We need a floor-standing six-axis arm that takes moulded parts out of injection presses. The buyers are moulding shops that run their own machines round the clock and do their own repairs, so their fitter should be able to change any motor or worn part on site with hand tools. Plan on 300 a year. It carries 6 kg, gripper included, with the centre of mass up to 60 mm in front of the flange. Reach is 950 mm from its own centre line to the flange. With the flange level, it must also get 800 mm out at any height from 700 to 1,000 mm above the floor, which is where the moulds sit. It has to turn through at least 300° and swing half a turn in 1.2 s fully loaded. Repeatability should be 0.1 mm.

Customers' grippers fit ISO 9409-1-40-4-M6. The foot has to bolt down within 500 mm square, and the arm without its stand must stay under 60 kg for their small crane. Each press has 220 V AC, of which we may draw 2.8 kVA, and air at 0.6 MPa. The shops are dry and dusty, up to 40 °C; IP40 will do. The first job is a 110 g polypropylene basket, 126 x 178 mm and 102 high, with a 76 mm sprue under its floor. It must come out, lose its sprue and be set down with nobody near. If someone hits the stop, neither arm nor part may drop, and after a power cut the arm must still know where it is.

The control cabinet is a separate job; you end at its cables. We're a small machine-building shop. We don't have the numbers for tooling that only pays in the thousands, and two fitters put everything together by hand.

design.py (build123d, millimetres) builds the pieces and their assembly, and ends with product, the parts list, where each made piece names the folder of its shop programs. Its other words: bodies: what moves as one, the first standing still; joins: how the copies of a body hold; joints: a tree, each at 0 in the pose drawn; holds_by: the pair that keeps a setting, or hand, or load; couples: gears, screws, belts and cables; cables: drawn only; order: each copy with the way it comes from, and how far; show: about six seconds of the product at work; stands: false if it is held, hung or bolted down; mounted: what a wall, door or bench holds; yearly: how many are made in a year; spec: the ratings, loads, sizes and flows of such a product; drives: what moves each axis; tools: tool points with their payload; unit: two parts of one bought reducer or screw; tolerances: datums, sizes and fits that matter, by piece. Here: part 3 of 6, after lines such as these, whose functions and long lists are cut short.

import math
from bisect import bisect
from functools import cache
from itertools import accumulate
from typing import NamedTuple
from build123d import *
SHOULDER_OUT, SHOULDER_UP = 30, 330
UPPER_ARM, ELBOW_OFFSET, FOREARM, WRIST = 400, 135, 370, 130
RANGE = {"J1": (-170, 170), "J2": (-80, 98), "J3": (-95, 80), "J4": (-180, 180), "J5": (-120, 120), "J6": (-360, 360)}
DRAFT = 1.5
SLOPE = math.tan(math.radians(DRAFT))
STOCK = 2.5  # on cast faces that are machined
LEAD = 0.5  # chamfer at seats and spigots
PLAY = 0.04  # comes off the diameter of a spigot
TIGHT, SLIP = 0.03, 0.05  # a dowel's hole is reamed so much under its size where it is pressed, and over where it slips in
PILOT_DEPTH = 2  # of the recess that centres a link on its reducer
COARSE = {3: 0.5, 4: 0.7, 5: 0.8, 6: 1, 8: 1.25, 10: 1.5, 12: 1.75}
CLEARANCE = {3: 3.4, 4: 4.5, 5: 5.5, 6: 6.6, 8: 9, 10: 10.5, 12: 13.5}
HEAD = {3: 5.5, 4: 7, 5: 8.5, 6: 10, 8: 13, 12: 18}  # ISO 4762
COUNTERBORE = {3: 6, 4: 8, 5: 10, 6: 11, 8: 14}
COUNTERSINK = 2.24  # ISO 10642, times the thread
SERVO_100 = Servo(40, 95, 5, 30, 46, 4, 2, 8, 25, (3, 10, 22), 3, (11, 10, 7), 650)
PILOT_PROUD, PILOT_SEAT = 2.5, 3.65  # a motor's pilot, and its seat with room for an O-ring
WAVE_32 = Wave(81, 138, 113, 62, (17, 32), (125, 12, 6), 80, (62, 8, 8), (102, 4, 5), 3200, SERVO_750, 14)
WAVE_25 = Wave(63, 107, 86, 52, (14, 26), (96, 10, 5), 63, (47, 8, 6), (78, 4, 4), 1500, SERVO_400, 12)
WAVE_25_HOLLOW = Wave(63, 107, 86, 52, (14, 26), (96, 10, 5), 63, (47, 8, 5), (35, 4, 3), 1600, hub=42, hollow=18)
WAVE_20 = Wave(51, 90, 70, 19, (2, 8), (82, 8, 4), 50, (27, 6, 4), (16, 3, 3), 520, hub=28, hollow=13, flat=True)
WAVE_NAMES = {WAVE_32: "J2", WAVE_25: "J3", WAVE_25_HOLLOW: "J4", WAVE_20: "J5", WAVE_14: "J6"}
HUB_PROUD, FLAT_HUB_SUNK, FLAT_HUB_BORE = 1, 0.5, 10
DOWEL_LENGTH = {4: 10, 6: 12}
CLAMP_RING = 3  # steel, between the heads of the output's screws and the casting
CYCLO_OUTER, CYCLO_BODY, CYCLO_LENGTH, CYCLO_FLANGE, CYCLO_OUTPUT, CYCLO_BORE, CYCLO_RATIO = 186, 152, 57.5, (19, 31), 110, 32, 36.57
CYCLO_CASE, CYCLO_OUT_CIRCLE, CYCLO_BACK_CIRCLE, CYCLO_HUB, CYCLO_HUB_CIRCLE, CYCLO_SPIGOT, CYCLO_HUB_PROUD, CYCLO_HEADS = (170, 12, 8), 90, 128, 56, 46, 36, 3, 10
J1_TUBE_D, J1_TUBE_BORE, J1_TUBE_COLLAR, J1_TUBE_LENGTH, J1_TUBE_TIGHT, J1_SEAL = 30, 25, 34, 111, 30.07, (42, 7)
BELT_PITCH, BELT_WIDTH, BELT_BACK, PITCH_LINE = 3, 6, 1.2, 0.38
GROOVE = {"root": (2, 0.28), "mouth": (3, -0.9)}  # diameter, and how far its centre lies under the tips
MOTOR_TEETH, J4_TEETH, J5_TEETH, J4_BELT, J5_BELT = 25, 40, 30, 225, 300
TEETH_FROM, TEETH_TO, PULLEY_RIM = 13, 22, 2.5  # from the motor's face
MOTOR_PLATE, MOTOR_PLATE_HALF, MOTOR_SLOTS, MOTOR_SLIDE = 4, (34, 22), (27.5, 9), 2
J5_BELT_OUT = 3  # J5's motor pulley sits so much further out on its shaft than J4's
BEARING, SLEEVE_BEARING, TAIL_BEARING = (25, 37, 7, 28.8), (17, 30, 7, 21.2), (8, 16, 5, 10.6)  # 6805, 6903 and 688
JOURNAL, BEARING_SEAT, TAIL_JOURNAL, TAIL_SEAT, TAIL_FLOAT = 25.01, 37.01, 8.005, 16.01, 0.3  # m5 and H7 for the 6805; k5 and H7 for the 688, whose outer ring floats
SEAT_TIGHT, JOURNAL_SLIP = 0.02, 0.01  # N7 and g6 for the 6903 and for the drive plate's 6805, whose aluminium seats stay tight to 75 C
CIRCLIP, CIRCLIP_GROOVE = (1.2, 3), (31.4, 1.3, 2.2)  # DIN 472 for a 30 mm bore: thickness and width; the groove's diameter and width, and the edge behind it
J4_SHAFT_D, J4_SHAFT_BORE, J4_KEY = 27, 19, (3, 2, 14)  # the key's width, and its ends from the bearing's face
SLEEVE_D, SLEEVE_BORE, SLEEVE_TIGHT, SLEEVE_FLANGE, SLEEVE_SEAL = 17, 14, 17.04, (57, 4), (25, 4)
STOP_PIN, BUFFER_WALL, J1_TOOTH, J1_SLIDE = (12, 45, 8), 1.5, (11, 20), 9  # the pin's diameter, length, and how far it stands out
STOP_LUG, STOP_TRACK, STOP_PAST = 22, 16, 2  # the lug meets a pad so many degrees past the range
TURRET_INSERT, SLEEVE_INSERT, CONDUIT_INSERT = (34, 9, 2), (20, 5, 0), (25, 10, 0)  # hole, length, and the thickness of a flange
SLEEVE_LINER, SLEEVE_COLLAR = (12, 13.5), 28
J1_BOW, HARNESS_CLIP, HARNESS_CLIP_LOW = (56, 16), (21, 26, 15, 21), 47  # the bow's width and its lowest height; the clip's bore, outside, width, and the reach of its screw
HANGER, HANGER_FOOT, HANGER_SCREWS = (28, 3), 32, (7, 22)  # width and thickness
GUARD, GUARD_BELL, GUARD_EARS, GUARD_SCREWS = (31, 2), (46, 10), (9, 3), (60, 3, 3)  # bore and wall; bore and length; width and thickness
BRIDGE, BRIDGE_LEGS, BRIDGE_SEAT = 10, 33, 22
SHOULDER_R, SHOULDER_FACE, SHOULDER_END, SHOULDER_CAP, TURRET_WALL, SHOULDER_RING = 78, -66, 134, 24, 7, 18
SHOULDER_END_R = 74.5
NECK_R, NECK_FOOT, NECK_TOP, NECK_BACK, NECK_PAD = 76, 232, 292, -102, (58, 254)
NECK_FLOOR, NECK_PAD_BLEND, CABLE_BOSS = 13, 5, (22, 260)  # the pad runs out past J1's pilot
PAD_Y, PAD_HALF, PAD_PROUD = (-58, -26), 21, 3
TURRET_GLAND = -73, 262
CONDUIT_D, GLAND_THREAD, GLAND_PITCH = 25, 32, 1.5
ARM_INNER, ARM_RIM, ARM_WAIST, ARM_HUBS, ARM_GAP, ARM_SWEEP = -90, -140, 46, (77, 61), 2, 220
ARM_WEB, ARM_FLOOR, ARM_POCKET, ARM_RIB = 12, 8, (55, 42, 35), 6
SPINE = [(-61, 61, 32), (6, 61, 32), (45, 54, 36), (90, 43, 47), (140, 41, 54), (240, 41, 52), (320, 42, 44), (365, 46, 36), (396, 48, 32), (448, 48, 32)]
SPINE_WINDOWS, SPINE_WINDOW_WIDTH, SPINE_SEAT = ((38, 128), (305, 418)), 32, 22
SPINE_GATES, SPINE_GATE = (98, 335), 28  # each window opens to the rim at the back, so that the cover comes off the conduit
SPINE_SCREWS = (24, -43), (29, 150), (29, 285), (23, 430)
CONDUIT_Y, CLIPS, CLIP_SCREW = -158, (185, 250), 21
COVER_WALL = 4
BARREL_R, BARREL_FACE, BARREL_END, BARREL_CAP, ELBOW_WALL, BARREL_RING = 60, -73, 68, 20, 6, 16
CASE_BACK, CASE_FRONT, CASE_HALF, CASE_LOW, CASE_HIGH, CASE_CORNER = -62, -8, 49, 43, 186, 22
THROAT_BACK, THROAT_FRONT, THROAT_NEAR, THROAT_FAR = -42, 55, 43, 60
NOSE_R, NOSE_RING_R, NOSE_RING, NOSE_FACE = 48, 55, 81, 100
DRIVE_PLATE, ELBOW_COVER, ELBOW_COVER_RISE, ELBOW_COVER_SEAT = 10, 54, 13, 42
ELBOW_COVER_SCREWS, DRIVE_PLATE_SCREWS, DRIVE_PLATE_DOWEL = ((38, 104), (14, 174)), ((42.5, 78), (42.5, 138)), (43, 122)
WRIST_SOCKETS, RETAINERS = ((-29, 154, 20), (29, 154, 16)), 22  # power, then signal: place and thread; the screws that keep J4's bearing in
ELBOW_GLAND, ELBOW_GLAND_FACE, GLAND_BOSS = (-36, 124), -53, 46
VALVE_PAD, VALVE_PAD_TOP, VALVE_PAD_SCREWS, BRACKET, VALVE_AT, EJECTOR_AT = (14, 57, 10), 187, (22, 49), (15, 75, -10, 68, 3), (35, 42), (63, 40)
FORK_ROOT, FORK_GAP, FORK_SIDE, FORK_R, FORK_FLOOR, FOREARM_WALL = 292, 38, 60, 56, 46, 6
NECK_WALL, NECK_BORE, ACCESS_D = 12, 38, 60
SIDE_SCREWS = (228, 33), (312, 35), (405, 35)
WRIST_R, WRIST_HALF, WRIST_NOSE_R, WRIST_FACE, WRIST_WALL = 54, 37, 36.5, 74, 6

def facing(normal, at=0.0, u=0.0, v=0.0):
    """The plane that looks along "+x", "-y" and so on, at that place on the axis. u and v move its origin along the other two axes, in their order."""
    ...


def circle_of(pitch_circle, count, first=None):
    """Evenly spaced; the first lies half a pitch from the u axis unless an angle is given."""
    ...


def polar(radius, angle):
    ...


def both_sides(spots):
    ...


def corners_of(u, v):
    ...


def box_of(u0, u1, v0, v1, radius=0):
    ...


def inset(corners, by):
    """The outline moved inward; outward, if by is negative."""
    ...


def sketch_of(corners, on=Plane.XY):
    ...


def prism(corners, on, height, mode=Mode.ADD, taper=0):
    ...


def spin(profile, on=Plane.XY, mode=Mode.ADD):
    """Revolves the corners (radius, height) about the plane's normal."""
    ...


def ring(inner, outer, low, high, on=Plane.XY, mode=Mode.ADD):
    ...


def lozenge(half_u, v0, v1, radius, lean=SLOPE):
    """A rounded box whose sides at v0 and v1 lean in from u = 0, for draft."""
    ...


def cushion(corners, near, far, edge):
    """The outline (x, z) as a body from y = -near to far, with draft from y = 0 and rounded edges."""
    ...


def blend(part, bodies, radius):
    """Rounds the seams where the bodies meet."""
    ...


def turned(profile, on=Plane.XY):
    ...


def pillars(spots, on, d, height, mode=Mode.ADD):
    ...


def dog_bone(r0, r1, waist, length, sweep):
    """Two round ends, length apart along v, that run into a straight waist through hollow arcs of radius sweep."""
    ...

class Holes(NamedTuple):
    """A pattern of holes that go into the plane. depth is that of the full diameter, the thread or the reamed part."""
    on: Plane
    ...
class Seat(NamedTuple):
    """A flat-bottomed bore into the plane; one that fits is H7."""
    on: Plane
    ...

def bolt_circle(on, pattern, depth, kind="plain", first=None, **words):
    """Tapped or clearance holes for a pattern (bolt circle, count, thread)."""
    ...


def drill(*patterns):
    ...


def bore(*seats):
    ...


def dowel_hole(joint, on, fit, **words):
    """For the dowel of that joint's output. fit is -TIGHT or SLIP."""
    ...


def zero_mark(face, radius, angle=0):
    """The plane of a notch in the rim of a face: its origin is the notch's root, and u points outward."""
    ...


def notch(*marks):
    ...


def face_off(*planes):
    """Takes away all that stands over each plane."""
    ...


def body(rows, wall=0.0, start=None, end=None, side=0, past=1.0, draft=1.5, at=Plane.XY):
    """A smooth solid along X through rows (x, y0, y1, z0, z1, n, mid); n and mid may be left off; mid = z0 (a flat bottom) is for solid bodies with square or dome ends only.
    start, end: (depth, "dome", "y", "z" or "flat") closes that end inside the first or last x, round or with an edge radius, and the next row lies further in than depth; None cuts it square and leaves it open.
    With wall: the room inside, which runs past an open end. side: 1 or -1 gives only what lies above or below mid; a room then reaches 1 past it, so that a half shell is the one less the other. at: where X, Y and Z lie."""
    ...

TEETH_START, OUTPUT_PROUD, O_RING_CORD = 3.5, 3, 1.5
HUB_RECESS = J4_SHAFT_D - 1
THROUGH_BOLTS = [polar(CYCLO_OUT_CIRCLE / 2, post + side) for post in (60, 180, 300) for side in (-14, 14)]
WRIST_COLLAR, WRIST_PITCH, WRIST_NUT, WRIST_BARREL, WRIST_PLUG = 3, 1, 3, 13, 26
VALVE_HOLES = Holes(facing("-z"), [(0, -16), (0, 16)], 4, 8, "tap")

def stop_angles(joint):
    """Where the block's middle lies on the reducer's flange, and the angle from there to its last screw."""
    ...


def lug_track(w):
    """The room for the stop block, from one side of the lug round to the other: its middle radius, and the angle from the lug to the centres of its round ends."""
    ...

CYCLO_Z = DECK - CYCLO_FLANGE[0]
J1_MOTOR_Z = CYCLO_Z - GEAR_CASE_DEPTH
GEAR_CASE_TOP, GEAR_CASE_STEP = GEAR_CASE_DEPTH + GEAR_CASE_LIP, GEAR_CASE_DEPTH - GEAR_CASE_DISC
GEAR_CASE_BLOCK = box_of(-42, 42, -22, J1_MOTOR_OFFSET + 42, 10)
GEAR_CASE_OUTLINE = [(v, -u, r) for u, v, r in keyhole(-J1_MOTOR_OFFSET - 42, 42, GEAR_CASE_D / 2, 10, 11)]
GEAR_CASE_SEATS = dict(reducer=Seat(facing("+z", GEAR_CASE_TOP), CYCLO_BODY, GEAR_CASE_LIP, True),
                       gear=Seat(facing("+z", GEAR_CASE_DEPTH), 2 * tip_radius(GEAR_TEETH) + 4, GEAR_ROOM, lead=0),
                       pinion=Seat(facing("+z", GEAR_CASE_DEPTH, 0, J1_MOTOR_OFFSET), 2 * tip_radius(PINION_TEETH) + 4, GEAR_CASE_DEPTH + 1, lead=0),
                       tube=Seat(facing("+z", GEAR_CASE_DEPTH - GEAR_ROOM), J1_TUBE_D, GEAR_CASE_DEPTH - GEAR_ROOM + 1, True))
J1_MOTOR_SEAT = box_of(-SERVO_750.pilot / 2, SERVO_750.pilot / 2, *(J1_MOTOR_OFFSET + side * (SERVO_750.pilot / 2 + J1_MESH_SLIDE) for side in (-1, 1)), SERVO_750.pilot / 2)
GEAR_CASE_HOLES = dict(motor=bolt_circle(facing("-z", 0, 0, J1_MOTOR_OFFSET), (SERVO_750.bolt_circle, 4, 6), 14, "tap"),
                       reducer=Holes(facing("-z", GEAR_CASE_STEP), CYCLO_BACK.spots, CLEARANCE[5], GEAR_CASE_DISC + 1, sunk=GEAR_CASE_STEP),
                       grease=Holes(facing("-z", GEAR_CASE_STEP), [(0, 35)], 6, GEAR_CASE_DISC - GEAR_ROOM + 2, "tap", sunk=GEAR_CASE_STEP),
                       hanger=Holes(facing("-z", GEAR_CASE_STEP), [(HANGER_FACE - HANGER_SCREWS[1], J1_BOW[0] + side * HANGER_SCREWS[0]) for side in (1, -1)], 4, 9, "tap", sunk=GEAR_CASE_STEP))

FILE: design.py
def make_gear_case():
    with BuildPart() as case:
        prism(GEAR_CASE_OUTLINE, Plane.XY.offset(GEAR_CASE_STEP), GEAR_CASE_TOP - GEAR_CASE_STEP)
        prism(GEAR_CASE_BLOCK, Plane.XY, GEAR_CASE_STEP)
        bore(*GEAR_CASE_SEATS.values())
        prism(J1_MOTOR_SEAT, Plane.XY, PILOT_SEAT, Mode.SUBTRACT)
        prism(inset(J1_MOTOR_SEAT, -LEAD), Plane.XY, LEAD, Mode.SUBTRACT, taper=45)
        drill(*GEAR_CASE_HOLES.values())
    return case.part


# The hanger carries the harness's clip under the gear case. Its foot lies against x = 0, and the clip on z = 0.
HANGER_LENGTH = J1_MOTOR_Z + GEAR_CASE_STEP - HARNESS_CLIP_LOW
HANGER_CLIP_HOLE = Holes(facing("-z"), [(HANGER_LENGTH - HARNESS_CLIP[2] / 2, HARNESS_CLIP[3])], 5, HANGER[1] + 2, "tap")


def hanger_outline(start):
    half, ear, reach = HANGER[0] / 2, HANGER_LENGTH - HARNESS_CLIP[2] - 1, HARNESS_CLIP[3] + 9
    return [(start, half), (start, -half), (ear, -half, 3), (ear, -reach, 3), (HANGER_LENGTH + 1, -reach, 3), (HANGER_LENGTH + 1, half, 3)]


def make_hanger():
    width, t = HANGER
    with BuildPart() as hanger:
        prism([(0, 0, 2 * t), (2 * t + 1, 0), (2 * t + 1, t), (t, t, t), (t, HANGER_FOOT), (0, HANGER_FOOT)], facing("-y", width / 2), width)
        prism(hanger_outline(2 * t + 1), Plane.XY, t)
        pillars(both_sides([HANGER_SCREWS]), facing("+x"), CLEARANCE[4], t, Mode.SUBTRACT)
        drill(HANGER_CLIP_HOLE)
    return hanger.part


# ================================================================ motor flanges of J2, J3 and J6: the motor's face is z = 0
def adapter_profile(w):
    s, spigot, centre = w.servo, w.gear / 2 + 2 - PLAY / 2, w.servo.shaft * 0.75 + 3
    return [(s.pilot / 2, 0, -LEAD), (w.body / 2 - 0.25, 0, -LEAD), (w.body / 2 - 0.25, w.adapter, -0.3), (spigot, w.adapter), (spigot, w.adapter + 2, -LEAD),
            (centre, w.adapter + 2), (centre, PILOT_SEAT), (s.pilot / 2, PILOT_SEAT)]


def adapter_holes(w):
    s = w.servo
    return dict(motor=bolt_circle(facing("-z"), (s.bolt_circle, s.screws, s.screw), w.adapter - 2 * COARSE[s.screw] - 2, "tap", first=-45),
                reducer=bolt_circle(facing("-z"), w.back, w.adapter + 1, first=0))


def make_adapter(w):
    with BuildPart() as flange:
        spin(adapter_profile(w))
        drill(*adapter_holes(w).values())
    return flange.part


# ================================================================ turret
J2_AXIS = facing("+y", 0, SHOULDER_OUT, SHOULDER_UP)
J2_FACE, J2_CAP_FACE, NECK_FACE = facing("-y", SHOULDER_FACE, SHOULDER_OUT, SHOULDER_UP), J2_AXIS.offset(SHOULDER_END), facing("-z", NECK_FOOT)
J1_OUTPUT = facing("-z", CYCLO_Z + CYCLO_LENGTH)
J1_PILOT = CYCLO_Z + CYCLO_LENGTH - NECK_FOOT
CAP_SCREW_INSET, CAP_SEAT = 7, 8


def cap_screws(radius):
    return 2 * (radius - CAP_SCREW_INSET), 4, 4


TURRET_SEATS = dict(j2=Seat(J2_FACE, WAVE_32.body, SHOULDER_RING + 2, True, 1), j1=Seat(NECK_FACE, CYCLO_OUTPUT, J1_PILOT, True),
                    seal=Seat(J1_OUTPUT, *J1_SEAL, True), cables=Seat(J1_OUTPUT.offset(-J1_SEAL[1]), TURRET_INSERT[0], CABLE_BOSS[1] - NECK_FOOT - J1_PILOT - J1_SEAL[1] + 1.5, lead=0),
                    gland=Seat(facing("-y", SHOULDER_FACE, *TURRET_GLAND), GLAND_THREAD, SHOULDER_RING + 1, lead=0))
TURRET_HOLES = dict(j2=bolt_circle(J2_FACE, WAVE_32.case, 12, "tap"), cap=bolt_circle(J2_CAP_FACE, cap_screws(SHOULDER_END_R), 10, "tap", first=0),
                    j1=Holes(J1_OUTPUT, THROUGH_BOLTS, 8, NECK_PAD[1] - CYCLO_Z - CYCLO_LENGTH + 2.5, "tap", sunk=J1_PILOT),
                    dowel=dowel_hole("J1", J1_OUTPUT, SLIP, sunk=J1_PILOT), stop=Holes(NECK_FACE, [(-CYCLO_CASE[0] / 2, 0)], STOP_PIN[0] - TIGHT, STOP_PIN[1] - STOP_PIN[2] + 0.5, "ream"))
TURRET_MARKS = dict(j1=zero_mark(NECK_FACE, NECK_R), j2=zero_mark(J2_FACE, SHOULDER_R))


def neck_outline():
    """Round in front; behind, it runs out to a box for the harness. Its sides lean in from x = SHOULDER_OUT, for draft."""
    front = [(*polar(NECK_R / math.cos(math.radians(22.5)), angle), NECK_R) for angle in (-22.5, 22.5)]
    return [*front, (SHOULDER_OUT + 10, NECK_R + 1.5, 20), (-50, NECK_R - 1, 50), (NECK_BACK, 30, 30), (NECK_BACK, SHOULDER_FACE - 24, 14), (SHOULDER_OUT - 12.5, SHOULDER_FACE - 24, 14)]


@cache
def turret_body():
    drum = turned([(0, SHOULDER_FACE - 50), (SHOULDER_R, SHOULDER_FACE - 50), (SHOULDER_R, 20, 900), (SHOULDER_END_R - 0.25, SHOULDER_END + 8), (0, SHOULDER_END + 8)], J2_AXIS.rotated((0, -90, 0)))
    with BuildPart() as neck:
        prism(neck_outline(), Plane.XY.offset(NECK_FOOT - 10), 100)
        split(bisect_by=Plane((NECK_BACK, 0, NECK_TOP), (0, 1, 0), (0.12, 0, -1)))
        fillet(neck.faces().sort_by(Axis.Z)[-1].edges(), 12)
    with BuildPart() as pad:
        ring(0, 2 * (SHOULDER_R + PAD_PROUD), SHOULDER_FACE, 0, J2_AXIS)
        prism(box_of(PAD_Y[0] - 3, PAD_Y[1] + 3, -PAD_HALF - 3, PAD_HALF + 3, 8), facing("+x", SHOULDER_OUT + SHOULDER_R - 8, 0, SHOULDER_UP), 12, Mode.INTERSECT, taper=18)
    with BuildPart() as turret:
        add([drum, neck.part])
        blend(turret, [drum, neck.part], 6)
        add(pad.part)
    return turret.part


@cache
def turret_room():
    inner, seat, mouth, front = SHOULDER_R - TURRET_WALL, WAVE_32.body / 2 - STOCK, SHOULDER_END_R - 14, SHOULDER_FACE + SHOULDER_RING
    with BuildPart() as neck:
        prism(inset(neck_outline(), TURRET_WALL), Plane.XY.offset(NECK_FOOT + NECK_FLOOR), NECK_TOP - TURRET_WALL - NECK_FOOT - NECK_FLOOR)
        fillet(neck.faces().filter_by(Plane.XY).edges(), 4)
        spin([(0, NECK_FOOT), (NECK_PAD[0] + 1, NECK_FOOT), (NECK_PAD[0], NECK_PAD[1], 3), (0, NECK_PAD[1])], mode=Mode.SUBTRACT)
        fillet(neck.faces().filter_by(Plane.XY).sort_by(Axis.Z)[0].inner_wires()[0].edges(), NECK_PAD_BLEND)
        split(bisect_by=facing("+y", front + 0.5))
    with BuildPart() as room:
        spin([(0, SHOULDER_FACE - 8), (seat, SHOULDER_FACE - 8), (seat, front), (inner, front, 6), (inner, 20), (SHOULDER_END_R - TURRET_WALL + 0.5, SHOULDER_END - 22, 8), (mouth, SHOULDER_END - 12, 4),
              (mouth, SHOULDER_END + 8), (0, SHOULDER_END + 8)], J2_AXIS.rotated((0, -90, 0)))
        add(neck.part)
        spin([(0, NECK_FOOT), (CABLE_BOSS[0] + 5, NECK_FOOT), (CABLE_BOSS[0] + 5, NECK_PAD[1]), (CABLE_BOSS[0] + 0.5, NECK_PAD[1], 3), (*CABLE_BOSS, 1), (0, CABLE_BOSS[1])], mode=Mode.SUBTRACT)
        spin([(0, NECK_FOOT + NECK_FLOOR), (J1_TUBE_D / 2 - 1, NECK_FOOT + NECK_FLOOR, 3), (J1_TUBE_D / 2, CABLE_BOSS[1] + 1), (0, CABLE_BOSS[1] + 1)])
        spin([(0, 0), (14, 0), (12, STOP_PIN[1], 4), (0, STOP_PIN[1])], facing("+z", NECK_FOOT, -CYCLO_CASE[0] / 2), Mode.SUBTRACT)  # the stop pin's boss
    return room.part


def make_turret():
    with BuildPart() as turret:
        add(turret_body())
        add(turret_room(), mode=Mode.SUBTRACT)
        face_off(J2_FACE, J2_CAP_FACE, NECK_FACE)
        bore(*TURRET_SEATS.values())
        drill(*TURRET_HOLES.values())
        notch(*TURRET_MARKS.values())
    return turret.part


# ================================================================ the round caps of shoulder and elbow: the rim is z = 0
def cap_profile(radius, height):
    return [(0, -STOCK), (radius + STOCK * 2 * SLOPE, -STOCK), (radius - height * 2 * SLOPE, height - 1.5, height * 0.5), (0, height)]


def cap_holes(radius):
    return bolt_circle(facing("-z"), cap_screws(radius), CAP_SEAT + 2, first=0)


@cache
def cap_room(radius, height):
    with BuildPart() as room:
        spin([(0, -STOCK), (radius - COVER_WALL - 1, -STOCK), (radius - COVER_WALL - 1 - height * 2 * SLOPE, height - COVER_WALL - 1.5, height * 0.35), (0, height - COVER_WALL)])
        pillars(cap_holes(radius).spots, Plane.XY.offset(-STOCK), 17, height + STOCK, Mode.SUBTRACT)
    return room.part


def make_cap(radius, height):
    with BuildPart() as cap:
        spin(cap_profile(radius, height))
        add(cap_room(radius, height), mode=Mode.SUBTRACT)
        face_off(facing("-z"))
        for turn in range(0, 360, 90):  # the screws' notches
            prism(box_of(radius - CAP_SCREW_INSET - 5, radius + 10, -5, 5, 5), Plane.XY.rotated((0, 0, turn)).offset(CAP_SEAT), height, Mode.SUBTRACT)
        drill(cap_holes(radius))
    return cap.part


# ================================================================ upper arm: J2 is its origin, and J3 lies up z
ARM_FACE = facing("-y", ARM_RIM)
SPINE_PLANE = Plane((0, ARM_RIM + STOCK, 0), (0, 0, 1), (0, -1, 0))
OUTPUT_Y = SHOULDER_FACE - WAVE_32.length + WAVE_32.flange[0]  # the same for both reducers
ARM_JOINTS = (WAVE_32, 0, SHOULDER_FACE - ARM_GAP, ARM_HUBS[0]), (WAVE_25, UPPER_ARM, BARREL_FACE - ARM_GAP, ARM_HUBS[1])
# Each lug stands opposite its block at the middle of the range, and passes over the heads of the case screws.
LUG_ANGLES = stop_angles("J2")[0] - 180 + sum(RANGE["J2"]) / 2, stop_angles("J3")[0] + 180 - sum(RANGE["J3"]) / 2
LUG_TOPS = [face + ARM_GAP - (w.flange[1] - w.flange[0]) - w.case[2] - 1.5 for w, _, face, _ in ARM_JOINTS]
LUG_PLANES = [Plane(facing("+y", top, 0, z).location * Rot(0, 0, -angle)) for (_, z, _, _), top, angle in zip(ARM_JOINTS, LUG_TOPS, LUG_ANGLES)]
ARM_SEATS = [dict(skirt=Seat(facing("+y", face, 0, z), w.outer + 3, face - top), body=Seat(facing("+y", top, 0, z), w.body + 3, top - OUTPUT_Y - PILOT_DEPTH, lead=0),
                  pilot=Seat(facing("+y", OUTPUT_Y + PILOT_DEPTH, 0, z), w.output, PILOT_DEPTH, True),
                  heads=Seat(facing("-y", OUTPUT_Y - ARM_WEB - STOCK - 1, 0, z), w.out[0] + HEAD[w.out[2]] + 3, STOCK + 1, lead=0)) for (w, z, face, _), top in zip(ARM_JOINTS, LUG_TOPS)]
ARM_HUB_HOLES = [dict(output=bolt_circle(facing("+y", OUTPUT_Y, 0, z), w.out, ARM_WEB + 4, sunk=face - OUTPUT_Y),
                      dowel=dowel_hole(WAVE_NAMES[w], facing("+y", OUTPUT_Y, 0, z), SLIP, sunk=face - OUTPUT_Y),
                      grease=Holes(facing("-y", OUTPUT_Y - ARM_WEB, 0, z), [(0, 0)], 6, ARM_WEB + 3, "tap", sunk=OUTPUT_Y - ARM_WEB - ARM_RIM)) for w, z, face, _ in ARM_JOINTS]
ARM_MARKS = [zero_mark(facing("+y", face, 0, z), radius - 1) for _, z, face, radius in ARM_JOINTS]
ARM_HOLES = dict(cover=Holes(ARM_FACE, both_sides(SPINE_SCREWS), 4, 10, "tap"), clips=Holes(ARM_FACE, [(CLIP_SCREW, z) for z in CLIPS], 4, 10, "tap"))

SPINE_HOLES = Holes(facing("+y", ARM_RIM), [(u, -v) for u, v in both_sides(SPINE_SCREWS)], CLEARANCE[4], SPINE_SEAT + 2)
SPINE_SEATS = [Seat(ARM_FACE.offset(56).shift_origin((u, ARM_RIM - 56, v)), COUNTERBORE[4], 56 - SPINE_SEAT, lead=0) for u, v in both_sides(SPINE_SCREWS)]


def arm_outline():
    return dog_bone(ARM_HUBS[0] - 2, ARM_HUBS[1] - 2, ARM_WAIST, UPPER_ARM, ARM_SWEEP)


def arm_pocket():
    return dog_bone(*ARM_POCKET[:2], ARM_POCKET[2], UPPER_ARM, ARM_SWEEP)


@cache
def arm_body():
    top = ARM_RIM - STOCK
    with BuildPart() as arm:
        extrude(sketch_of(arm_outline(), facing("-y", top)), ARM_INNER - top, dir=(0, 1, 0), taper=DRAFT)
        fillet(arm.faces().sort_by(Axis.Y)[-1].edges(), 10)
        for w, z, face, radius in ARM_JOINTS:
            length, floor, inner = face + STOCK - top, OUTPUT_Y + PILOT_DEPTH + STOCK - top, w.outer / 2 - 1
            spin([(0, 0), (radius, 0), (radius - length * SLOPE * 0.75, length), (0, length)], facing("+y", top, 0, z))
            spin([(0, floor), (inner - 1.5, floor, 3), (inner, length), (0, length)], facing("+y", top, 0, z), Mode.SUBTRACT)
        for (w, *_), lug, seats in zip(ARM_JOINTS, LUG_PLANES, ARM_SEATS):
            half, height = (STOP_LUG + STOP_TRACK) / 2 + 1, seats["body"].depth
            prism(box_of(w.body / 2 - 2, w.outer / 2 + 1.5, -half, half, 3), lug.offset(-height), height + STOCK, taper=2)
    return arm.part


@cache
def arm_room():
    top, web, floor = ARM_RIM - STOCK, OUTPUT_Y - ARM_WEB - STOCK, ARM_INNER - ARM_FLOOR
    start, end, half = ARM_HUBS[0] + 2, UPPER_ARM - ARM_HUBS[1] - 2, ARM_POCKET[2] - 1
    zigzag = [(half * (-1) ** k, start + (end - start) * k / 5) for k in range(6)]
    with BuildPart() as room:
        extrude(sketch_of(arm_pocket(), facing("-y", top)), web - top, dir=(0, 1, 0), taper=2)
        fillet(room.faces().sort_by(Axis.Y)[-1].edges(), 3)
        extrude(sketch_of(box_of(-half, half, start, end, 10), facing("-y", web - 4)), floor - web + 4, dir=(0, 1, 0), taper=2)
        fillet(room.faces().sort_by(Axis.Y)[-1].edges(), 5)
        for (u0, v0), (u1, v1) in zip(zigzag, zigzag[1:]):
            prism([(u0, v0 - ARM_RIB * 0.6), (u1, v1 - ARM_RIB * 0.6), (u1, v1 + ARM_RIB * 0.6), (u0, v0 + ARM_RIB * 0.6)], facing("-y", floor), 20, Mode.SUBTRACT)
        for holes in ARM_HOLES.values():
            pillars([(u, -v) for u, v in holes.spots], facing("+y", top), 14, floor - top, Mode.SUBTRACT)
    return room.part


def make_upper_arm():
    with BuildPart() as arm:
        add(arm_body())
        add(arm_room(), mode=Mode.SUBTRACT)
        face_off(ARM_FACE)
        for (w, z, face, radius), seats, holes, lug in zip(ARM_JOINTS, ARM_SEATS, ARM_HUB_HOLES, LUG_PLANES):
            ring(0, 2 * radius + 10, 0, 10, facing("+y", face, 0, z), Mode.SUBTRACT)
            bore(*seats.values())
            track, end = lug_track(w)
            with BuildSketch(lug):
                SlotArc(Edge.make_three_point_arc(polar(track, end), (-track, 0), polar(track, -end)), STOP_TRACK)
            extrude(amount=seats["body"].depth, dir=-lug.z_dir, mode=Mode.SUBTRACT)
            drill(*holes.values())
        drill(*ARM_HOLES.values())
        notch(*ARM_MARKS)
    return arm.part


def clamp_ring_edges(w):
    pitch_circle, _, thread = w.out
    return pitch_circle - HEAD[thread] - 2, pitch_circle + HEAD[thread] + 2


def make_clamp_ring(w):
    with BuildPart() as clamp:
        ring(*clamp_ring_edges(w), 0, CLAMP_RING)
        pillars(circle_of(*w.out[:2]), Plane.XY, CLEARANCE[w.out[2]], CLAMP_RING, Mode.SUBTRACT)
    return clamp.part


@cache
def spine_skin(wall=0.0):
    rows = [(x, -half, half, -height - STOCK, height + STOCK, 3.6, 0) for x, half, height in SPINE]
    return body(rows, wall, start=(SPINE[0][1], "z"), end=(SPINE[-1][1], "z"), side=1, at=SPINE_PLANE)


@cache
def spine_room():
    with BuildPart() as room:
        add(spine_skin(COVER_WALL + 0.5))
        pillars(both_sides(SPINE_SCREWS), ARM_FACE.offset(-10), 15, 80, Mode.SUBTRACT)
    return room.part


def spine_window(start, end):
    return box_of(-SPINE_WINDOW_WIDTH / 2, SPINE_WINDOW_WIDTH / 2, start, end, SPINE_WINDOW_WIDTH / 2 - 1)


def make_arm_cover():
    with BuildPart() as cover:
        add(spine_skin())
        add(spine_room(), mode=Mode.SUBTRACT)
        face_off(facing("+y", ARM_RIM))
        for window in SPINE_WINDOWS:
            prism(spine_window(*window), ARM_FACE.offset(20), 50, Mode.SUBTRACT)
        for gate in SPINE_GATES:
            prism(box_of(-SPINE[0][1], 0, gate - SPINE_GATE / 2, gate + SPINE_GATE / 2), ARM_FACE.offset(-1), 70, Mode.SUBTRACT)
        bore(*SPINE_SEATS)
        drill(SPINE_HOLES)
    return cover.part


# ================================================================ belts and pulleys
def pitch_radius(teeth):
    return teeth * BELT_PITCH / 2 / math.pi


def belt_centres(length, teeth):
    small, large = pitch_radius(MOTOR_TEETH), pitch_radius(teeth)
    straight = (length - math.pi * (small + large)) / 2
    return round((straight + math.sqrt(straight ** 2 - 2 * (large - small) ** 2)) / 2, 1)


def pulley_radius(teeth):
    return round(pitch_radius(teeth) - PITCH_LINE, 2)


def grooves(teeth, sunk):
    return circle_of(2 * (pulley_radius(teeth) - sunk), teeth, 0)


def groove(teeth, start, length):
    for d, sunk in GROOVE.values():
        pillars(grooves(teeth, sunk), Plane.XY.offset(start), d, length, Mode.SUBTRACT)


J4_CENTRES, J5_CENTRES = belt_centres(J4_BELT, J4_TEETH), belt_centres(J5_BELT, J5_TEETH)


@cache
def make_belt(teeth, centres):
    """The motor's pulley is the origin, and the other lies along -y."""
    small, large = pulley_radius(MOTOR_TEETH), pulley_radius(teeth)
    lean = math.asin((large - small) / centres)
    with BuildPart() as belt:
        with BuildSketch(Plane.XY.offset((TEETH_FROM + TEETH_TO - BELT_WIDTH) / 2)):
            for grow, mode in ((BELT_BACK, Mode.ADD), (0.01, Mode.SUBTRACT)):
                a, b = small + grow, large + grow
                side = [(b * (1 + math.sin(lean)) / math.cos(lean), -centres - b, b), (a * (1 - math.sin(lean)) / math.cos(lean), a, a)]
                add(sketch_of(side + [(-u, v, r) for u, v, r in side[::-1]]), mode=mode)
            spans = [BELT_PITCH * k for k in range(3, int(centres / BELT_PITCH) - 2)]
            with Locations(both_sides([((small - 0.2) * math.cos(lean) + s * math.sin(lean), (small - 0.2) * math.sin(lean) - s * math.cos(lean)) for s in spans])):
                Circle(0.85)
        extrude(amount=BELT_WIDTH)
    return belt.part


# The pulleys' heights run from the motor's face. The motor's has its rim on the inner side and J4's on the outer; J5's has a rim inside and a flange outside.
MOTOR_PULLEY_HUB, MOTOR_PULLEY_FROM = 18, MOTOR_PLATE + 1
MOTOR_PULLEY_KEYWAY = SERVO_100.key[0], SERVO_100.shaft / 2 + 1.4
MOTOR_PULLEY_PROFILE = [(SERVO_100.shaft / 2, MOTOR_PULLEY_FROM, -0.3), (MOTOR_PULLEY_HUB / 2, MOTOR_PULLEY_FROM, -LEAD), (MOTOR_PULLEY_HUB / 2, TEETH_FROM - 1.2),
                        (pulley_radius(MOTOR_TEETH) + PULLEY_RIM, TEETH_FROM - 1.2), (pulley_radius(MOTOR_TEETH) + PULLEY_RIM, TEETH_FROM), (pulley_radius(MOTOR_TEETH), TEETH_FROM),
                        (pulley_radius(MOTOR_TEETH), TEETH_TO), (SERVO_100.shaft / 2, TEETH_TO, -0.3)]
MOTOR_PULLEY_SCREW = Holes(facing("+x", MOTOR_PULLEY_HUB / 2, 0, (MOTOR_PULLEY_FROM + TEETH_FROM - 1.2) / 2), [(0, 0)], 3, 6.5, "tap")
# J4's is keyed to its shaft, and holds the bearing that carries the rear end of the cable sleeve between a shoulder and a circlip.
J4_PULLEY_SEAT, J4_PULLEY_D, J4_PULLEY_NECK = J4_KEY[2] + 2, 38, 32
J4_PULLEY_CIRCLIP = J4_PULLEY_SEAT + SLEEVE_BEARING[2]
J4_PULLEY_END, J4_PULLEY_KEYWAY = J4_PULLEY_CIRCLIP + sum(CIRCLIP_GROOVE[1:]), (J4_KEY[0], BEARING[0] / 2 + 1.4)
J4_PULLEY_PROFILE = [(BEARING[0] / 2, 0, -0.3), (13.8, 0), (13.8, 1.5), (J4_PULLEY_NECK / 2, 1.5), (J4_PULLEY_NECK / 2, TEETH_FROM), (pulley_radius(J4_TEETH), TEETH_FROM), (pulley_radius(J4_TEETH), TEETH_TO),
                     (pulley_radius(J4_TEETH) + PULLEY_RIM, TEETH_TO), (pulley_radius(J4_TEETH) + PULLEY_RIM, TEETH_TO + 1), (J4_PULLEY_D / 2, TEETH_TO + 1), (J4_PULLEY_D / 2, J4_PULLEY_END, -0.3),
                     ((SLEEVE_BEARING[1] - SEAT_TIGHT) / 2, J4_PULLEY_END, -0.3), ((SLEEVE_BEARING[1] - SEAT_TIGHT) / 2, J4_PULLEY_SEAT), (BEARING[0] / 2, J4_PULLEY_SEAT)]
J4_PULLEY_SCREW = Holes(facing("+x", J4_PULLEY_NECK / 2, 0, 8), [(0, 0)], 3, 5, "tap")
# J5's is of steel, and is the reducer's input shaft too: the cam is screwed to it between a 6805 in the input cap and a 688 in the wrist. Both are pressed on its ground journals.
J5_OUTPUT_Y = -WRIST_HALF + PILOT_DEPTH
J5_BACK = -J5_OUTPUT_Y - FORK_FLOOR + WAVE_20.length
J5_TAIL = J5_BACK - WAVE_20.length - TAIL_FLOAT
J5_CAM = J5_BACK - FLAT_HUB_SUNK
J5_SHOULDER, J5_TEETH_FROM, J5_PULLEY_TOP = J5_CAM + BEARING[2], TEETH_FROM + J5_BELT_OUT + 1, TEETH_TO + J5_BELT_OUT - 1
J5_RIM_R, J5_FLANGE = pulley_radius(J5_TEETH) + PULLEY_RIM, 1.5
J5_PULLEY_PROFILE = [(0, J5_TAIL - TAIL_BEARING[2]), (TAIL_JOURNAL / 2, J5_TAIL - TAIL_BEARING[2], -LEAD), (TAIL_JOURNAL / 2, J5_TAIL), ((FLAT_HUB_BORE - PLAY) / 2, J5_TAIL, -0.3),
                     ((FLAT_HUB_BORE - PLAY) / 2, J5_CAM), (JOURNAL / 2, J5_CAM, -LEAD), (JOURNAL / 2, J5_SHOULDER), (14, J5_SHOULDER), (14, J5_TEETH_FROM - 1), (J5_RIM_R, J5_TEETH_FROM - 1), (J5_RIM_R, J5_TEETH_FROM),
                     (pulley_radius(J5_TEETH), J5_TEETH_FROM), (pulley_radius(J5_TEETH), J5_PULLEY_TOP), (0, J5_PULLEY_TOP)]
J5_PULLEY_HOLES = dict(cam=bolt_circle(Plane.XY.offset(J5_PULLEY_TOP), WAVE_20.back, J5_PULLEY_TOP - J5_CAM + 0.5, first=0, head=(COUNTERBORE[3], 5)),
                       flange=Holes(Plane.XY.offset(J5_PULLEY_TOP), [(0, 0)], 3, 10, "tap"))
# The input cap is centred on the reducer's case, lies under its screws, and closes its grease room.
J5_CAP_FROM, J5_CAP_RIM = J5_BACK - WAVE_20.flange[0], 4
J5_CAP_PROFILE = [(WAVE_20.body / 2, J5_CAP_FROM, -LEAD), (WAVE_20.outer / 2, J5_CAP_FROM, -0.3), (WAVE_20.outer / 2, J5_CAP_FROM + J5_CAP_RIM, -0.3), (WAVE_20.body / 2 + 2, J5_CAP_FROM + J5_CAP_RIM),
                  (WAVE_20.body / 2 + 2, J5_BACK + 5, -LEAD), (BEARING[1] / 2 + 3.5, J5_BACK + 5), (BEARING[1] / 2 + 3.5, J5_SHOULDER + 1.2, -LEAD), (BEARING[1] / 2 - 1.3, J5_SHOULDER + 1.2),
                  (BEARING[1] / 2 - 1.3, J5_SHOULDER + 0.1), (BEARING_SEAT / 2, J5_SHOULDER + 0.1), (BEARING_SEAT / 2, J5_BACK + 0.2, -0.3), (WAVE_20.body / 2, J5_BACK + 0.2)]
J5_CAP_HOLES = bolt_circle(Plane.XY.offset(J5_CAP_FROM + J5_CAP_RIM), WAVE_20.case, J5_CAP_RIM + 0.5, sunk=6)


def make_motor_pulley():
    width, reach = MOTOR_PULLEY_KEYWAY
    with BuildPart() as pulley:
        spin(MOTOR_PULLEY_PROFILE)
        groove(MOTOR_TEETH, TEETH_FROM, TEETH_TO)
        prism(box_of(-width / 2, width / 2, -reach, 0), Plane.XY, TEETH_TO, Mode.SUBTRACT)
        drill(MOTOR_PULLEY_SCREW)
    return pulley.part


def make_j4_pulley():
    width, reach = J4_PULLEY_KEYWAY
    with BuildPart() as pulley:
        spin(J4_PULLEY_PROFILE)
        groove(J4_TEETH, 0, TEETH_TO)
        ring(0, CIRCLIP_GROOVE[0], J4_PULLEY_CIRCLIP, J4_PULLEY_CIRCLIP + CIRCLIP_GROOVE[1], mode=Mode.SUBTRACT)
        prism(box_of(-width / 2, width / 2, -reach, 0), Plane.XY, J4_PULLEY_END, Mode.SUBTRACT)
        drill(J4_PULLEY_SCREW)
    return pulley.part


def make_j5_pulley():
    with BuildPart() as pulley:
        spin(J5_PULLEY_PROFILE)
        groove(J5_TEETH, J5_TEETH_FROM, J5_PULLEY_TOP)
        drill(*J5_PULLEY_HOLES.values())
    return pulley.part


def make_j5_cap():
    with BuildPart() as cap:
        spin(J5_CAP_PROFILE)
        drill(J5_CAP_HOLES)
    return cap.part


MOTOR_PLATE_OUTLINE = box_of(-MOTOR_PLATE_HALF[0], MOTOR_PLATE_HALF[0], -MOTOR_PLATE_HALF[1], MOTOR_PLATE_HALF[1], 5)
MOTOR_PLATE_SLOTS = [box_of(u - CLEARANCE[4] / 2, u + CLEARANCE[4] / 2, v - MOTOR_SLIDE - CLEARANCE[4] / 2, v + MOTOR_SLIDE + CLEARANCE[4] / 2, CLEARANCE[4] / 2) for u, v in corners_of(*MOTOR_SLOTS)]
MOTOR_PLATE_BORE = SERVO_100.pilot + 0.3
MOTOR_PLATE_HOLES = bolt_circle(facing("-z"), (SERVO_100.bolt_circle, 2, 4), MOTOR_PLATE + 2, "tap", first=-45)


def make_motor_plate():
    """Slides with the motor, to tighten the belt."""
    with BuildPart() as plate:
        prism(MOTOR_PLATE_OUTLINE, Plane.XY, MOTOR_PLATE)
        Hole(MOTOR_PLATE_BORE / 2)
        for slot in MOTOR_PLATE_SLOTS:
            prism(slot, Plane.XY, MOTOR_PLATE, Mode.SUBTRACT)
        drill(MOTOR_PLATE_HOLES)
    return plate.part


# ================================================================ elbow: J3 is its origin, and the forearm points along x
J3_AXIS, J4_AXIS = facing("+y"), facing("+x", 0, 0, ELBOW_OFFSET)
J3_FACE, J3_CAP_FACE, J4_FACE, CASE_FACE = facing("-y", BARREL_FACE), J3_AXIS.offset(BARREL_END), J4_AXIS.offset(NOSE_FACE), facing("-x", CASE_BACK)
DRIVE_FACE = Plane((CASE_BACK - DRIVE_PLATE, 0, 0), (0, -1, 0), (-1, 0, 0))  # u is -y, v is z
J4_MOTOR_Z = ELBOW_OFFSET - J4_CENTRES
ELBOW_GLAND_PLANE, VALVE_FACE = facing("-y", ELBOW_GLAND_FACE, *ELBOW_GLAND), facing("+z", VALVE_PAD_TOP)
ELBOW_SEATS = dict(j3=Seat(J3_FACE, WAVE_25.body, BARREL_RING + 2, True, 1), j4=Seat(J4_FACE, WAVE_25_HOLLOW.body, BARREL_RING + 2, True, 1), gland=Seat(ELBOW_GLAND_PLANE, GLAND_THREAD, 16, lead=0))
ELBOW_HOLES = dict(j3=bolt_circle(J3_FACE, WAVE_25.case, 10, "tap"), j4=bolt_circle(J4_FACE, WAVE_25_HOLLOW.case, 10, "tap"), cap=bolt_circle(J3_CAP_FACE, cap_screws(BARREL_R), 10, "tap", first=0),
                   drive_plate=Holes(CASE_FACE, [(u, -v) for u, v in both_sides(DRIVE_PLATE_SCREWS)], 4, 8, "tap"), valve=Holes(VALVE_FACE, [(x, 0) for x in VALVE_PAD_SCREWS], 4, 7, "tap"),
                   dowels=Holes(CASE_FACE, [(u, -v) for u, v in both_sides([DRIVE_PLATE_DOWEL])], 4 - TIGHT, DOWEL_LENGTH[4] / 2 + 0.5, "ream"))
ELBOW_MARKS = dict(j3=zero_mark(J3_FACE, BARREL_R), j4=zero_mark(J4_FACE, NOSE_RING_R))


def case_outline(by=0):
    return lozenge(CASE_HALF - by, CASE_LOW + by, CASE_HIGH - by, CASE_CORNER - by)


def case_opening():
    return lozenge(CASE_HALF - 12, CASE_LOW + ELBOW_WALL, CASE_HIGH - 10, 10)


def throat_side(by=0):
    return box_of(THROAT_BACK + by, THROAT_FRONT - by, -20 + by, ELBOW_OFFSET + 22 - by, 26 - by)


def elbow_case(by=0, back=CASE_BACK - 8):
    with BuildPart() as case:
        prism(case_outline(by), facing("+x", back), CASE_FRONT - by - back)
        fillet(case.faces().sort_by(Axis.X)[-1].edges(), 14 - by)
    return case.part


@cache
def elbow_body():
    near, far, x0, x1, half = BARREL_FACE - STOCK, BARREL_END + STOCK, *VALVE_PAD
    with BuildPart() as elbow:
        add(elbow_case())
        spin([(0, near), (BARREL_R, near), (BARREL_R + 1.5, 0), (BARREL_R, far), (0, far)], J3_AXIS)
        add(cushion(throat_side(), THROAT_NEAR, THROAT_FAR, 18))
        spin([(0, -30), (NOSE_R, -30), (NOSE_R, NOSE_RING - 5, 5), (NOSE_RING_R, NOSE_RING, 3), (NOSE_RING_R, NOSE_FACE + 8), (0, NOSE_FACE + 8)], J4_AXIS)
        spin([(0, -18), (GLAND_BOSS / 2 + 2, -18), (GLAND_BOSS / 2, STOCK), (0, STOCK)], ELBOW_GLAND_PLANE)
        add(cushion(box_of(x0, x1, VALVE_PAD_TOP - 14, VALVE_PAD_TOP + STOCK, 3), half, half, 2))
    return elbow.part


@cache
def elbow_room():
    inner, seat, mouth, wall = BARREL_R - ELBOW_WALL + 0.5, WAVE_25.body / 2 - STOCK, BARREL_R - 13, ELBOW_WALL
    with BuildPart() as room:
        spin([(0, BARREL_FACE - STOCK), (seat, BARREL_FACE - STOCK), (seat, BARREL_FACE + BARREL_RING), (inner, BARREL_FACE + BARREL_RING, 5), (inner, BARREL_END - 20, 6), (mouth, BARREL_END - 12, 4),
              (mouth, BARREL_END + STOCK), (0, BARREL_END + STOCK)], J3_AXIS)
        add(cushion(throat_side(wall), THROAT_NEAR - wall, THROAT_FAR - wall - 2, 12))
        add(elbow_case(wall, CASE_BACK + 11))
        prism(case_opening(), facing("+x", CASE_BACK - 8), 22)
        spin([(0, -30), (NOSE_R - wall, -30), (NOSE_R - wall, NOSE_FACE - BARREL_RING - 2), (seat, NOSE_FACE - BARREL_RING), (seat, NOSE_FACE + 8), (0, NOSE_FACE + 8)], J4_AXIS)
    return room.part


def make_elbow():
    with BuildPart() as elbow:
        add(elbow_body())
        add(elbow_room(), mode=Mode.SUBTRACT)
        face_off(J3_FACE, J3_CAP_FACE, J4_FACE, CASE_FACE)
        prism(box_of(-30, 30, -30, 30), ELBOW_GLAND_PLANE, 5, Mode.SUBTRACT)
        prism(box_of(0, NOSE_RING - 10, -20, 20), VALVE_FACE, 5, Mode.SUBTRACT)
        bore(*ELBOW_SEATS.values())
        drill(*ELBOW_HOLES.values())
        notch(*ELBOW_MARKS.values())
    return elbow.part


# Drive plate and cover lie on DRIVE_FACE.
J4_MOTOR_WINDOW = box_of(-21.5, 21.5, J4_MOTOR_Z - 22, J4_MOTOR_Z + 34, 5)
DRIVE_PLATE_SEATS = dict(bearing=Seat(facing("+z", 0, 0, ELBOW_OFFSET), BEARING[1] - SEAT_TIGHT, BEARING[2], True), shaft=Seat(facing("+z", -BEARING[2], 0, ELBOW_OFFSET), BEARING[1] - 3, DRIVE_PLATE - BEARING[2] + 1, lead=0))
# One dowel places the plate; the other lies in a slot that points at the first, and only keeps the plate from turning
DOWEL_EASE, DOWEL_SLOT_PLAY = 0.02, 0.5
DOWEL_SLOT = box_of(-DRIVE_PLATE_DOWEL[0] - 2 - DOWEL_SLOT_PLAY, -DRIVE_PLATE_DOWEL[0] + 2 + DOWEL_SLOT_PLAY, DRIVE_PLATE_DOWEL[1] - 2 - DOWEL_EASE / 2, DRIVE_PLATE_DOWEL[1] + 2 + DOWEL_EASE / 2, 2)
WRIST_SOCKET_HOLES = [(-y, z, thread + 0.5) for y, z, thread in WRIST_SOCKETS]
WRIST_COLLAR_SEATS = [Seat(facing("-z", -DRIVE_PLATE, -y, z), thread + 4, WRIST_COLLAR, lead=0) for y, z, thread in WRIST_SOCKETS]
DRIVE_PLATE_HOLES = dict(housing=Holes(Plane.XY, both_sides(DRIVE_PLATE_SCREWS), CLEARANCE[4], DRIVE_PLATE + 1, sink=COUNTERSINK * 4),
                         motor=Holes(Plane.XY, [(u, J4_MOTOR_Z + v) for u, v in corners_of(*MOTOR_SLOTS)], 4, DRIVE_PLATE + 1.5, "tap"),
                         dowel=Holes(Plane.XY, [DRIVE_PLATE_DOWEL], 4 + DOWEL_EASE, DRIVE_PLATE + 1, "ream"), retainers=Holes(Plane.XY, both_sides([(RETAINERS, ELBOW_OFFSET)]), 4, DRIVE_PLATE + 1.5, "tap"),
                         cover=Holes(Plane.XY, both_sides(ELBOW_COVER_SCREWS), 4, DRIVE_PLATE + 1.5, "tap"), bridge=Holes(Plane.XY, both_sides([(BRIDGE_LEGS, ELBOW_OFFSET)]), 3, DRIVE_PLATE + 1.5, "tap"),
                         guard=Holes(Plane.XY, [(u, ELBOW_OFFSET + v) for u, v in circle_of(*GUARD_SCREWS[:2], 90)], GUARD_SCREWS[2], DRIVE_PLATE + 1.5, "tap"))
ELBOW_COVER_HOLES = Holes(facing("-z"), [(u, -v) for u, v in both_sides(ELBOW_COVER_SCREWS)], CLEARANCE[4], ELBOW_COVER_SEAT + 2)
ELBOW_COVER_SEATS = [Seat(facing("+z", ELBOW_COVER, u, v), COUNTERBORE[4], ELBOW_COVER - ELBOW_COVER_SEAT, lead=0) for u, v in both_sides(ELBOW_COVER_SCREWS)]


def make_drive_plate():
    with BuildPart() as plate:
        prism(case_outline(), Plane.XY.offset(-DRIVE_PLATE), DRIVE_PLATE)
        for window in (J4_MOTOR_WINDOW, DOWEL_SLOT):
            prism(window, Plane.XY.offset(-DRIVE_PLATE), DRIVE_PLATE, Mode.SUBTRACT)
        for u, v, d in WRIST_SOCKET_HOLES:
            pillars([(u, v)], Plane.XY.offset(-DRIVE_PLATE), d, DRIVE_PLATE, Mode.SUBTRACT)
        bore(*DRIVE_PLATE_SEATS.values(), *WRIST_COLLAR_SEATS)
        drill(*DRIVE_PLATE_HOLES.values())
    return plate.part


@cache
def elbow_cover_skin(wall=0.0):
    def section_at(height):
        by = wall + height * SLOPE
        return sketch_of(box_of(-CASE_HALF + by, CASE_HALF - by, CASE_LOW + wall + ELBOW_COVER_RISE * height / ELBOW_COVER, CASE_HIGH - by, CASE_CORNER - by), Plane.XY.offset(height))

    with BuildPart() as skin:
        loft([section_at(-STOCK), section_at(ELBOW_COVER - wall)], ruled=True)
        fillet(skin.faces().sort_by(Axis.Z)[-1].edges(), 15 - wall)
        if wall:
            pillars(both_sides(ELBOW_COVER_SCREWS), Plane.XY.offset(-STOCK), 14.5, ELBOW_COVER + STOCK, Mode.SUBTRACT)
    return skin.part


def make_elbow_cover():
    with BuildPart() as cover:
        add(elbow_cover_skin())
        add(elbow_cover_skin(COVER_WALL), mode=Mode.SUBTRACT)
        face_off(facing("-z"))
        bore(*ELBOW_COVER_SEATS)
        drill(ELBOW_COVER_HOLES)
    return cover.part


# The hollow shaft carries the belt's drive forward to the reducer. Its heights run back from the reducer's hub.
J4_HUB_X = NOSE_FACE - WAVE_25_HOLLOW.flange[0] - HUB_PROUD
J4_SHAFT_FLANGE, J4_SHAFT_SHOULDER = 4, J4_HUB_X - CASE_BACK + DRIVE_PLATE - BEARING[2]
J4_SHAFT_PULLEY = J4_SHAFT_SHOULDER + BEARING[2]
J4_JOURNAL = BEARING[0] - 2 * JOURNAL_SLIP  # the bearing slides on and is set with retaining compound, so that no press bears on the reducer
J4_SHAFT_LENGTH = J4_SHAFT_PULLEY + J4_PULLEY_SEAT - 1
J4_SHAFT_PROFILE = [(J4_SHAFT_BORE / 2, -2), (HUB_RECESS / 2 - PLAY / 2, -2, -0.3), (HUB_RECESS / 2 - PLAY / 2, 0), (WAVE_25_HOLLOW.hub / 2, 0), (WAVE_25_HOLLOW.hub / 2, J4_SHAFT_FLANGE),
                    (J4_SHAFT_D / 2, J4_SHAFT_FLANGE), (J4_SHAFT_D / 2, J4_SHAFT_SHOULDER), (J4_JOURNAL / 2, J4_SHAFT_SHOULDER), (J4_JOURNAL / 2, J4_SHAFT_SHOULDER + BEARING[2]),
                    (BEARING[0] / 2 - PLAY / 2, J4_SHAFT_SHOULDER + BEARING[2] + 1), (BEARING[0] / 2 - PLAY / 2, J4_SHAFT_LENGTH, -LEAD), (J4_SHAFT_BORE / 2, J4_SHAFT_LENGTH)]
J4_SHAFT_HOLES = bolt_circle(facing("-z"), WAVE_25_HOLLOW.back, J4_SHAFT_FLANGE + 1, first=0)
FOREARM_FACE = NOSE_FACE - WAVE_25_HOLLOW.flange[0] + WAVE_25_HOLLOW.length
J4_KEY_OUTLINE = box_of(-J4_KEY[0] / 2, J4_KEY[0] / 2, -J4_SHAFT_PULLEY - J4_KEY[2], -J4_SHAFT_PULLEY - J4_KEY[1], J4_KEY[0] / 2)
J4_KEY_SEAT = facing("+y", BEARING[0] / 2 - 0.6 * J4_KEY[0])
# The cable sleeve is a ground steel tube that turns with the forearm and keeps the cables off the fast shaft. Its hub lies under the forearm's screws, and grips the cables in its collar.
# Their heights run back from the face that the hub bears on.
SLEEVE_LENGTH = FOREARM_FACE + NECK_WALL - J4_HUB_X + J4_SHAFT_PULLEY + J4_PULLEY_CIRCLIP + 1
SLEEVE_HUB_END, SLEEVE_O_RING = NECK_WALL - 0.2, NECK_WALL - 0.77 * O_RING_CORD
SLEEVE_PROFILE = [(SLEEVE_BORE / 2, -SLEEVE_FLANGE[1], -0.6), (SLEEVE_TIGHT / 2, -SLEEVE_FLANGE[1], -LEAD), (SLEEVE_TIGHT / 2, NECK_WALL + 2), ((SLEEVE_D - JOURNAL_SLIP) / 2, NECK_WALL + 2),
                  ((SLEEVE_D - JOURNAL_SLIP) / 2, SLEEVE_LENGTH, -LEAD), (SLEEVE_BORE / 2, SLEEVE_LENGTH, -0.6)]
SLEEVE_HUB_START = -SLEEVE_FLANGE[1] - SLEEVE_INSERT[1] - 1
SLEEVE_HUB_PROFILE = [(SLEEVE_D / 2, -SLEEVE_FLANGE[1]), (SLEEVE_INSERT[0] / 2, -SLEEVE_FLANGE[1]), (SLEEVE_INSERT[0] / 2, SLEEVE_HUB_START, -1), (SLEEVE_COLLAR / 2, SLEEVE_HUB_START, -LEAD), (SLEEVE_COLLAR / 2, -SLEEVE_FLANGE[1]),
                      (SLEEVE_FLANGE[0] / 2, -SLEEVE_FLANGE[1], -0.3), (SLEEVE_FLANGE[0] / 2, 0), ((NECK_BORE - PLAY) / 2, 0), ((NECK_BORE - PLAY) / 2, SLEEVE_HUB_END, -1),
                      (SLEEVE_D / 2 + 2.1, SLEEVE_HUB_END), (SLEEVE_D / 2 + 2.1, SLEEVE_O_RING), (SLEEVE_D / 2, SLEEVE_O_RING, -0.3)]
SLEEVE_HUB_HOLES = bolt_circle(facing("-z", -SLEEVE_FLANGE[1]), WAVE_25_HOLLOW.out, SLEEVE_FLANGE[1] + 0.5)
# The bridge stands over J4's pulley and grips the cables where they leave the sleeve. The liner lies between the two grips, and stands out of the sleeve's mouth.
# The guard is screwed to the drive plate's inner face, and covers the fast shaft up to the reducer. The heights of both run from the plate's outer face.
BRIDGE_LOW = J4_PULLEY_END + 1
BRIDGE_TOP, SLEEVE_LINER_LENGTH = BRIDGE_LOW + SLEEVE_INSERT[1], SLEEVE_FLANGE[1] + SLEEVE_LENGTH + BRIDGE_LOW - J4_PULLEY_CIRCLIP - 1.5
BRIDGE_HOLES = Holes(Plane.XY.offset(BRIDGE_TOP), both_sides([(BRIDGE_LEGS, 0)]), CLEARANCE[3], BRIDGE_TOP, head=(6.5, BRIDGE_TOP - BRIDGE_SEAT))
GUARD_HOLES = bolt_circle(facing("-z", -DRIVE_PLATE - GUARD_EARS[1]), GUARD_SCREWS, GUARD_EARS[1], first=-90)


def make_j4_shaft():
    with BuildPart() as shaft:
        spin(J4_SHAFT_PROFILE)
        prism(J4_KEY_OUTLINE, J4_KEY_SEAT, J4_KEY[0], Mode.SUBTRACT)
        drill(J4_SHAFT_HOLES)
    return shaft.part


def make_j4_key():
    with BuildPart() as key:  # DIN 6885 A
        prism(J4_KEY_OUTLINE, J4_KEY_SEAT, J4_KEY[0])
    return key.part


def make_sleeve():
    return turned(SLEEVE_PROFILE)


def make_sleeve_hub():
    with BuildPart() as hub:
        spin(SLEEVE_HUB_PROFILE)
        drill(SLEEVE_HUB_HOLES)
    return hub.part


def make_cable_bridge():
    with BuildPart() as bridge:
        pillars(BRIDGE_HOLES.spots, Plane.XY, BRIDGE, BRIDGE_TOP)
        prism(box_of(-BRIDGE_LEGS, BRIDGE_LEGS, -BRIDGE / 2 + 0.5, BRIDGE / 2 - 0.5), Plane.XY.offset(BRIDGE_LOW), BRIDGE_TOP - BRIDGE_LOW)
        ring(0, SLEEVE_COLLAR, BRIDGE_LOW, BRIDGE_TOP)
        bore(Seat(BRIDGE_HOLES.on, SLEEVE_INSERT[0], BRIDGE_TOP))
        drill(BRIDGE_HOLES)
    return bridge.part


def make_shaft_guard():
    (inner, wall), (bell, length), (width, thick) = GUARD, GUARD_BELL, GUARD_EARS
    r, flare, spigot, start, end = inner / 2, (bell - inner) / 2, (DRIVE_PLATE_SEATS["shaft"].d - 0.3) / 2, -BEARING[2] - 0.5, 1 - J4_SHAFT_PULLEY
    with BuildPart() as guard:
        spin([(0, start), (spigot, start, -0.3), (spigot, -DRIVE_PLATE), (r + 3 * wall, -DRIVE_PLATE), (r + 3 * wall, -DRIVE_PLATE - thick), (r + wall, -DRIVE_PLATE - thick, 2),
              (r + wall, end + length + flare + 1, 5), (bell / 2 + wall, end + length + 1, 5), (bell / 2 + wall, end, 1), (0, end)])
        for turn in range(90, 450, 360 // GUARD_SCREWS[1]):
            prism(box_of(0, (GUARD_SCREWS[0] + width) / 2, -width / 2, width / 2, width / 2), Plane.XY.rotated((0, 0, turn)).offset(-DRIVE_PLATE - thick), thick)
        spin([(0, start), (r, start), (r, end + length + flare), (bell / 2, end + length), (bell / 2, end), (0, end)], mode=Mode.SUBTRACT)
        drill(GUARD_HOLES)
    return guard.part


BRACKET_OUTLINE = box_of(*BRACKET[:4], 4)
BRACKET_HOLES = [*ELBOW_HOLES["valve"].spots, *((x, y + v) for x, y in (VALVE_AT, EJECTOR_AT) for _, v in VALVE_HOLES.spots)]


def make_valve_bracket():
    with BuildPart() as bracket:
        prism(BRACKET_OUTLINE, Plane.XY, BRACKET[4])
        pillars(BRACKET_HOLES, Plane.XY, CLEARANCE[4], BRACKET[4], Mode.SUBTRACT)
    return bracket.part


# ================================================================ forearm: its origin is on J4, over J3
J5_MOTOR_X = FOREARM - J5_CENTRES

FOREARM_END, FORK_SIDES = facing("-x", FOREARM_FACE - PILOT_DEPTH), [facing("-y", -FORK_SIDE, FOREARM), facing("+y", FORK_SIDE, FOREARM)]
FORK_FLOORS = [side.offset(FORK_FLOOR - FORK_SIDE) for side in FORK_SIDES]
SIDE_SCREW_SPOTS = [(x - FOREARM, side * z) for x, z in SIDE_SCREWS for side in (1, -1)]
J5_MOTOR_POCKET = box_of(-J5_CENTRES - 25, -J5_CENTRES + 24.5, -35.5, 35.5, 6)
FOREARM_SEATS = dict(pilot=Seat(FOREARM_END, WAVE_25_HOLLOW.output, PILOT_DEPTH, True), cables=Seat(FOREARM_END.offset(-PILOT_DEPTH), NECK_BORE, NECK_WALL + 4, True, lead=0))
HEAD_ROOM = Seat(facing("+x", FOREARM_FACE + NECK_WALL + 6), 62, 6, lead=0)  # faced from behind, for the screws' heads
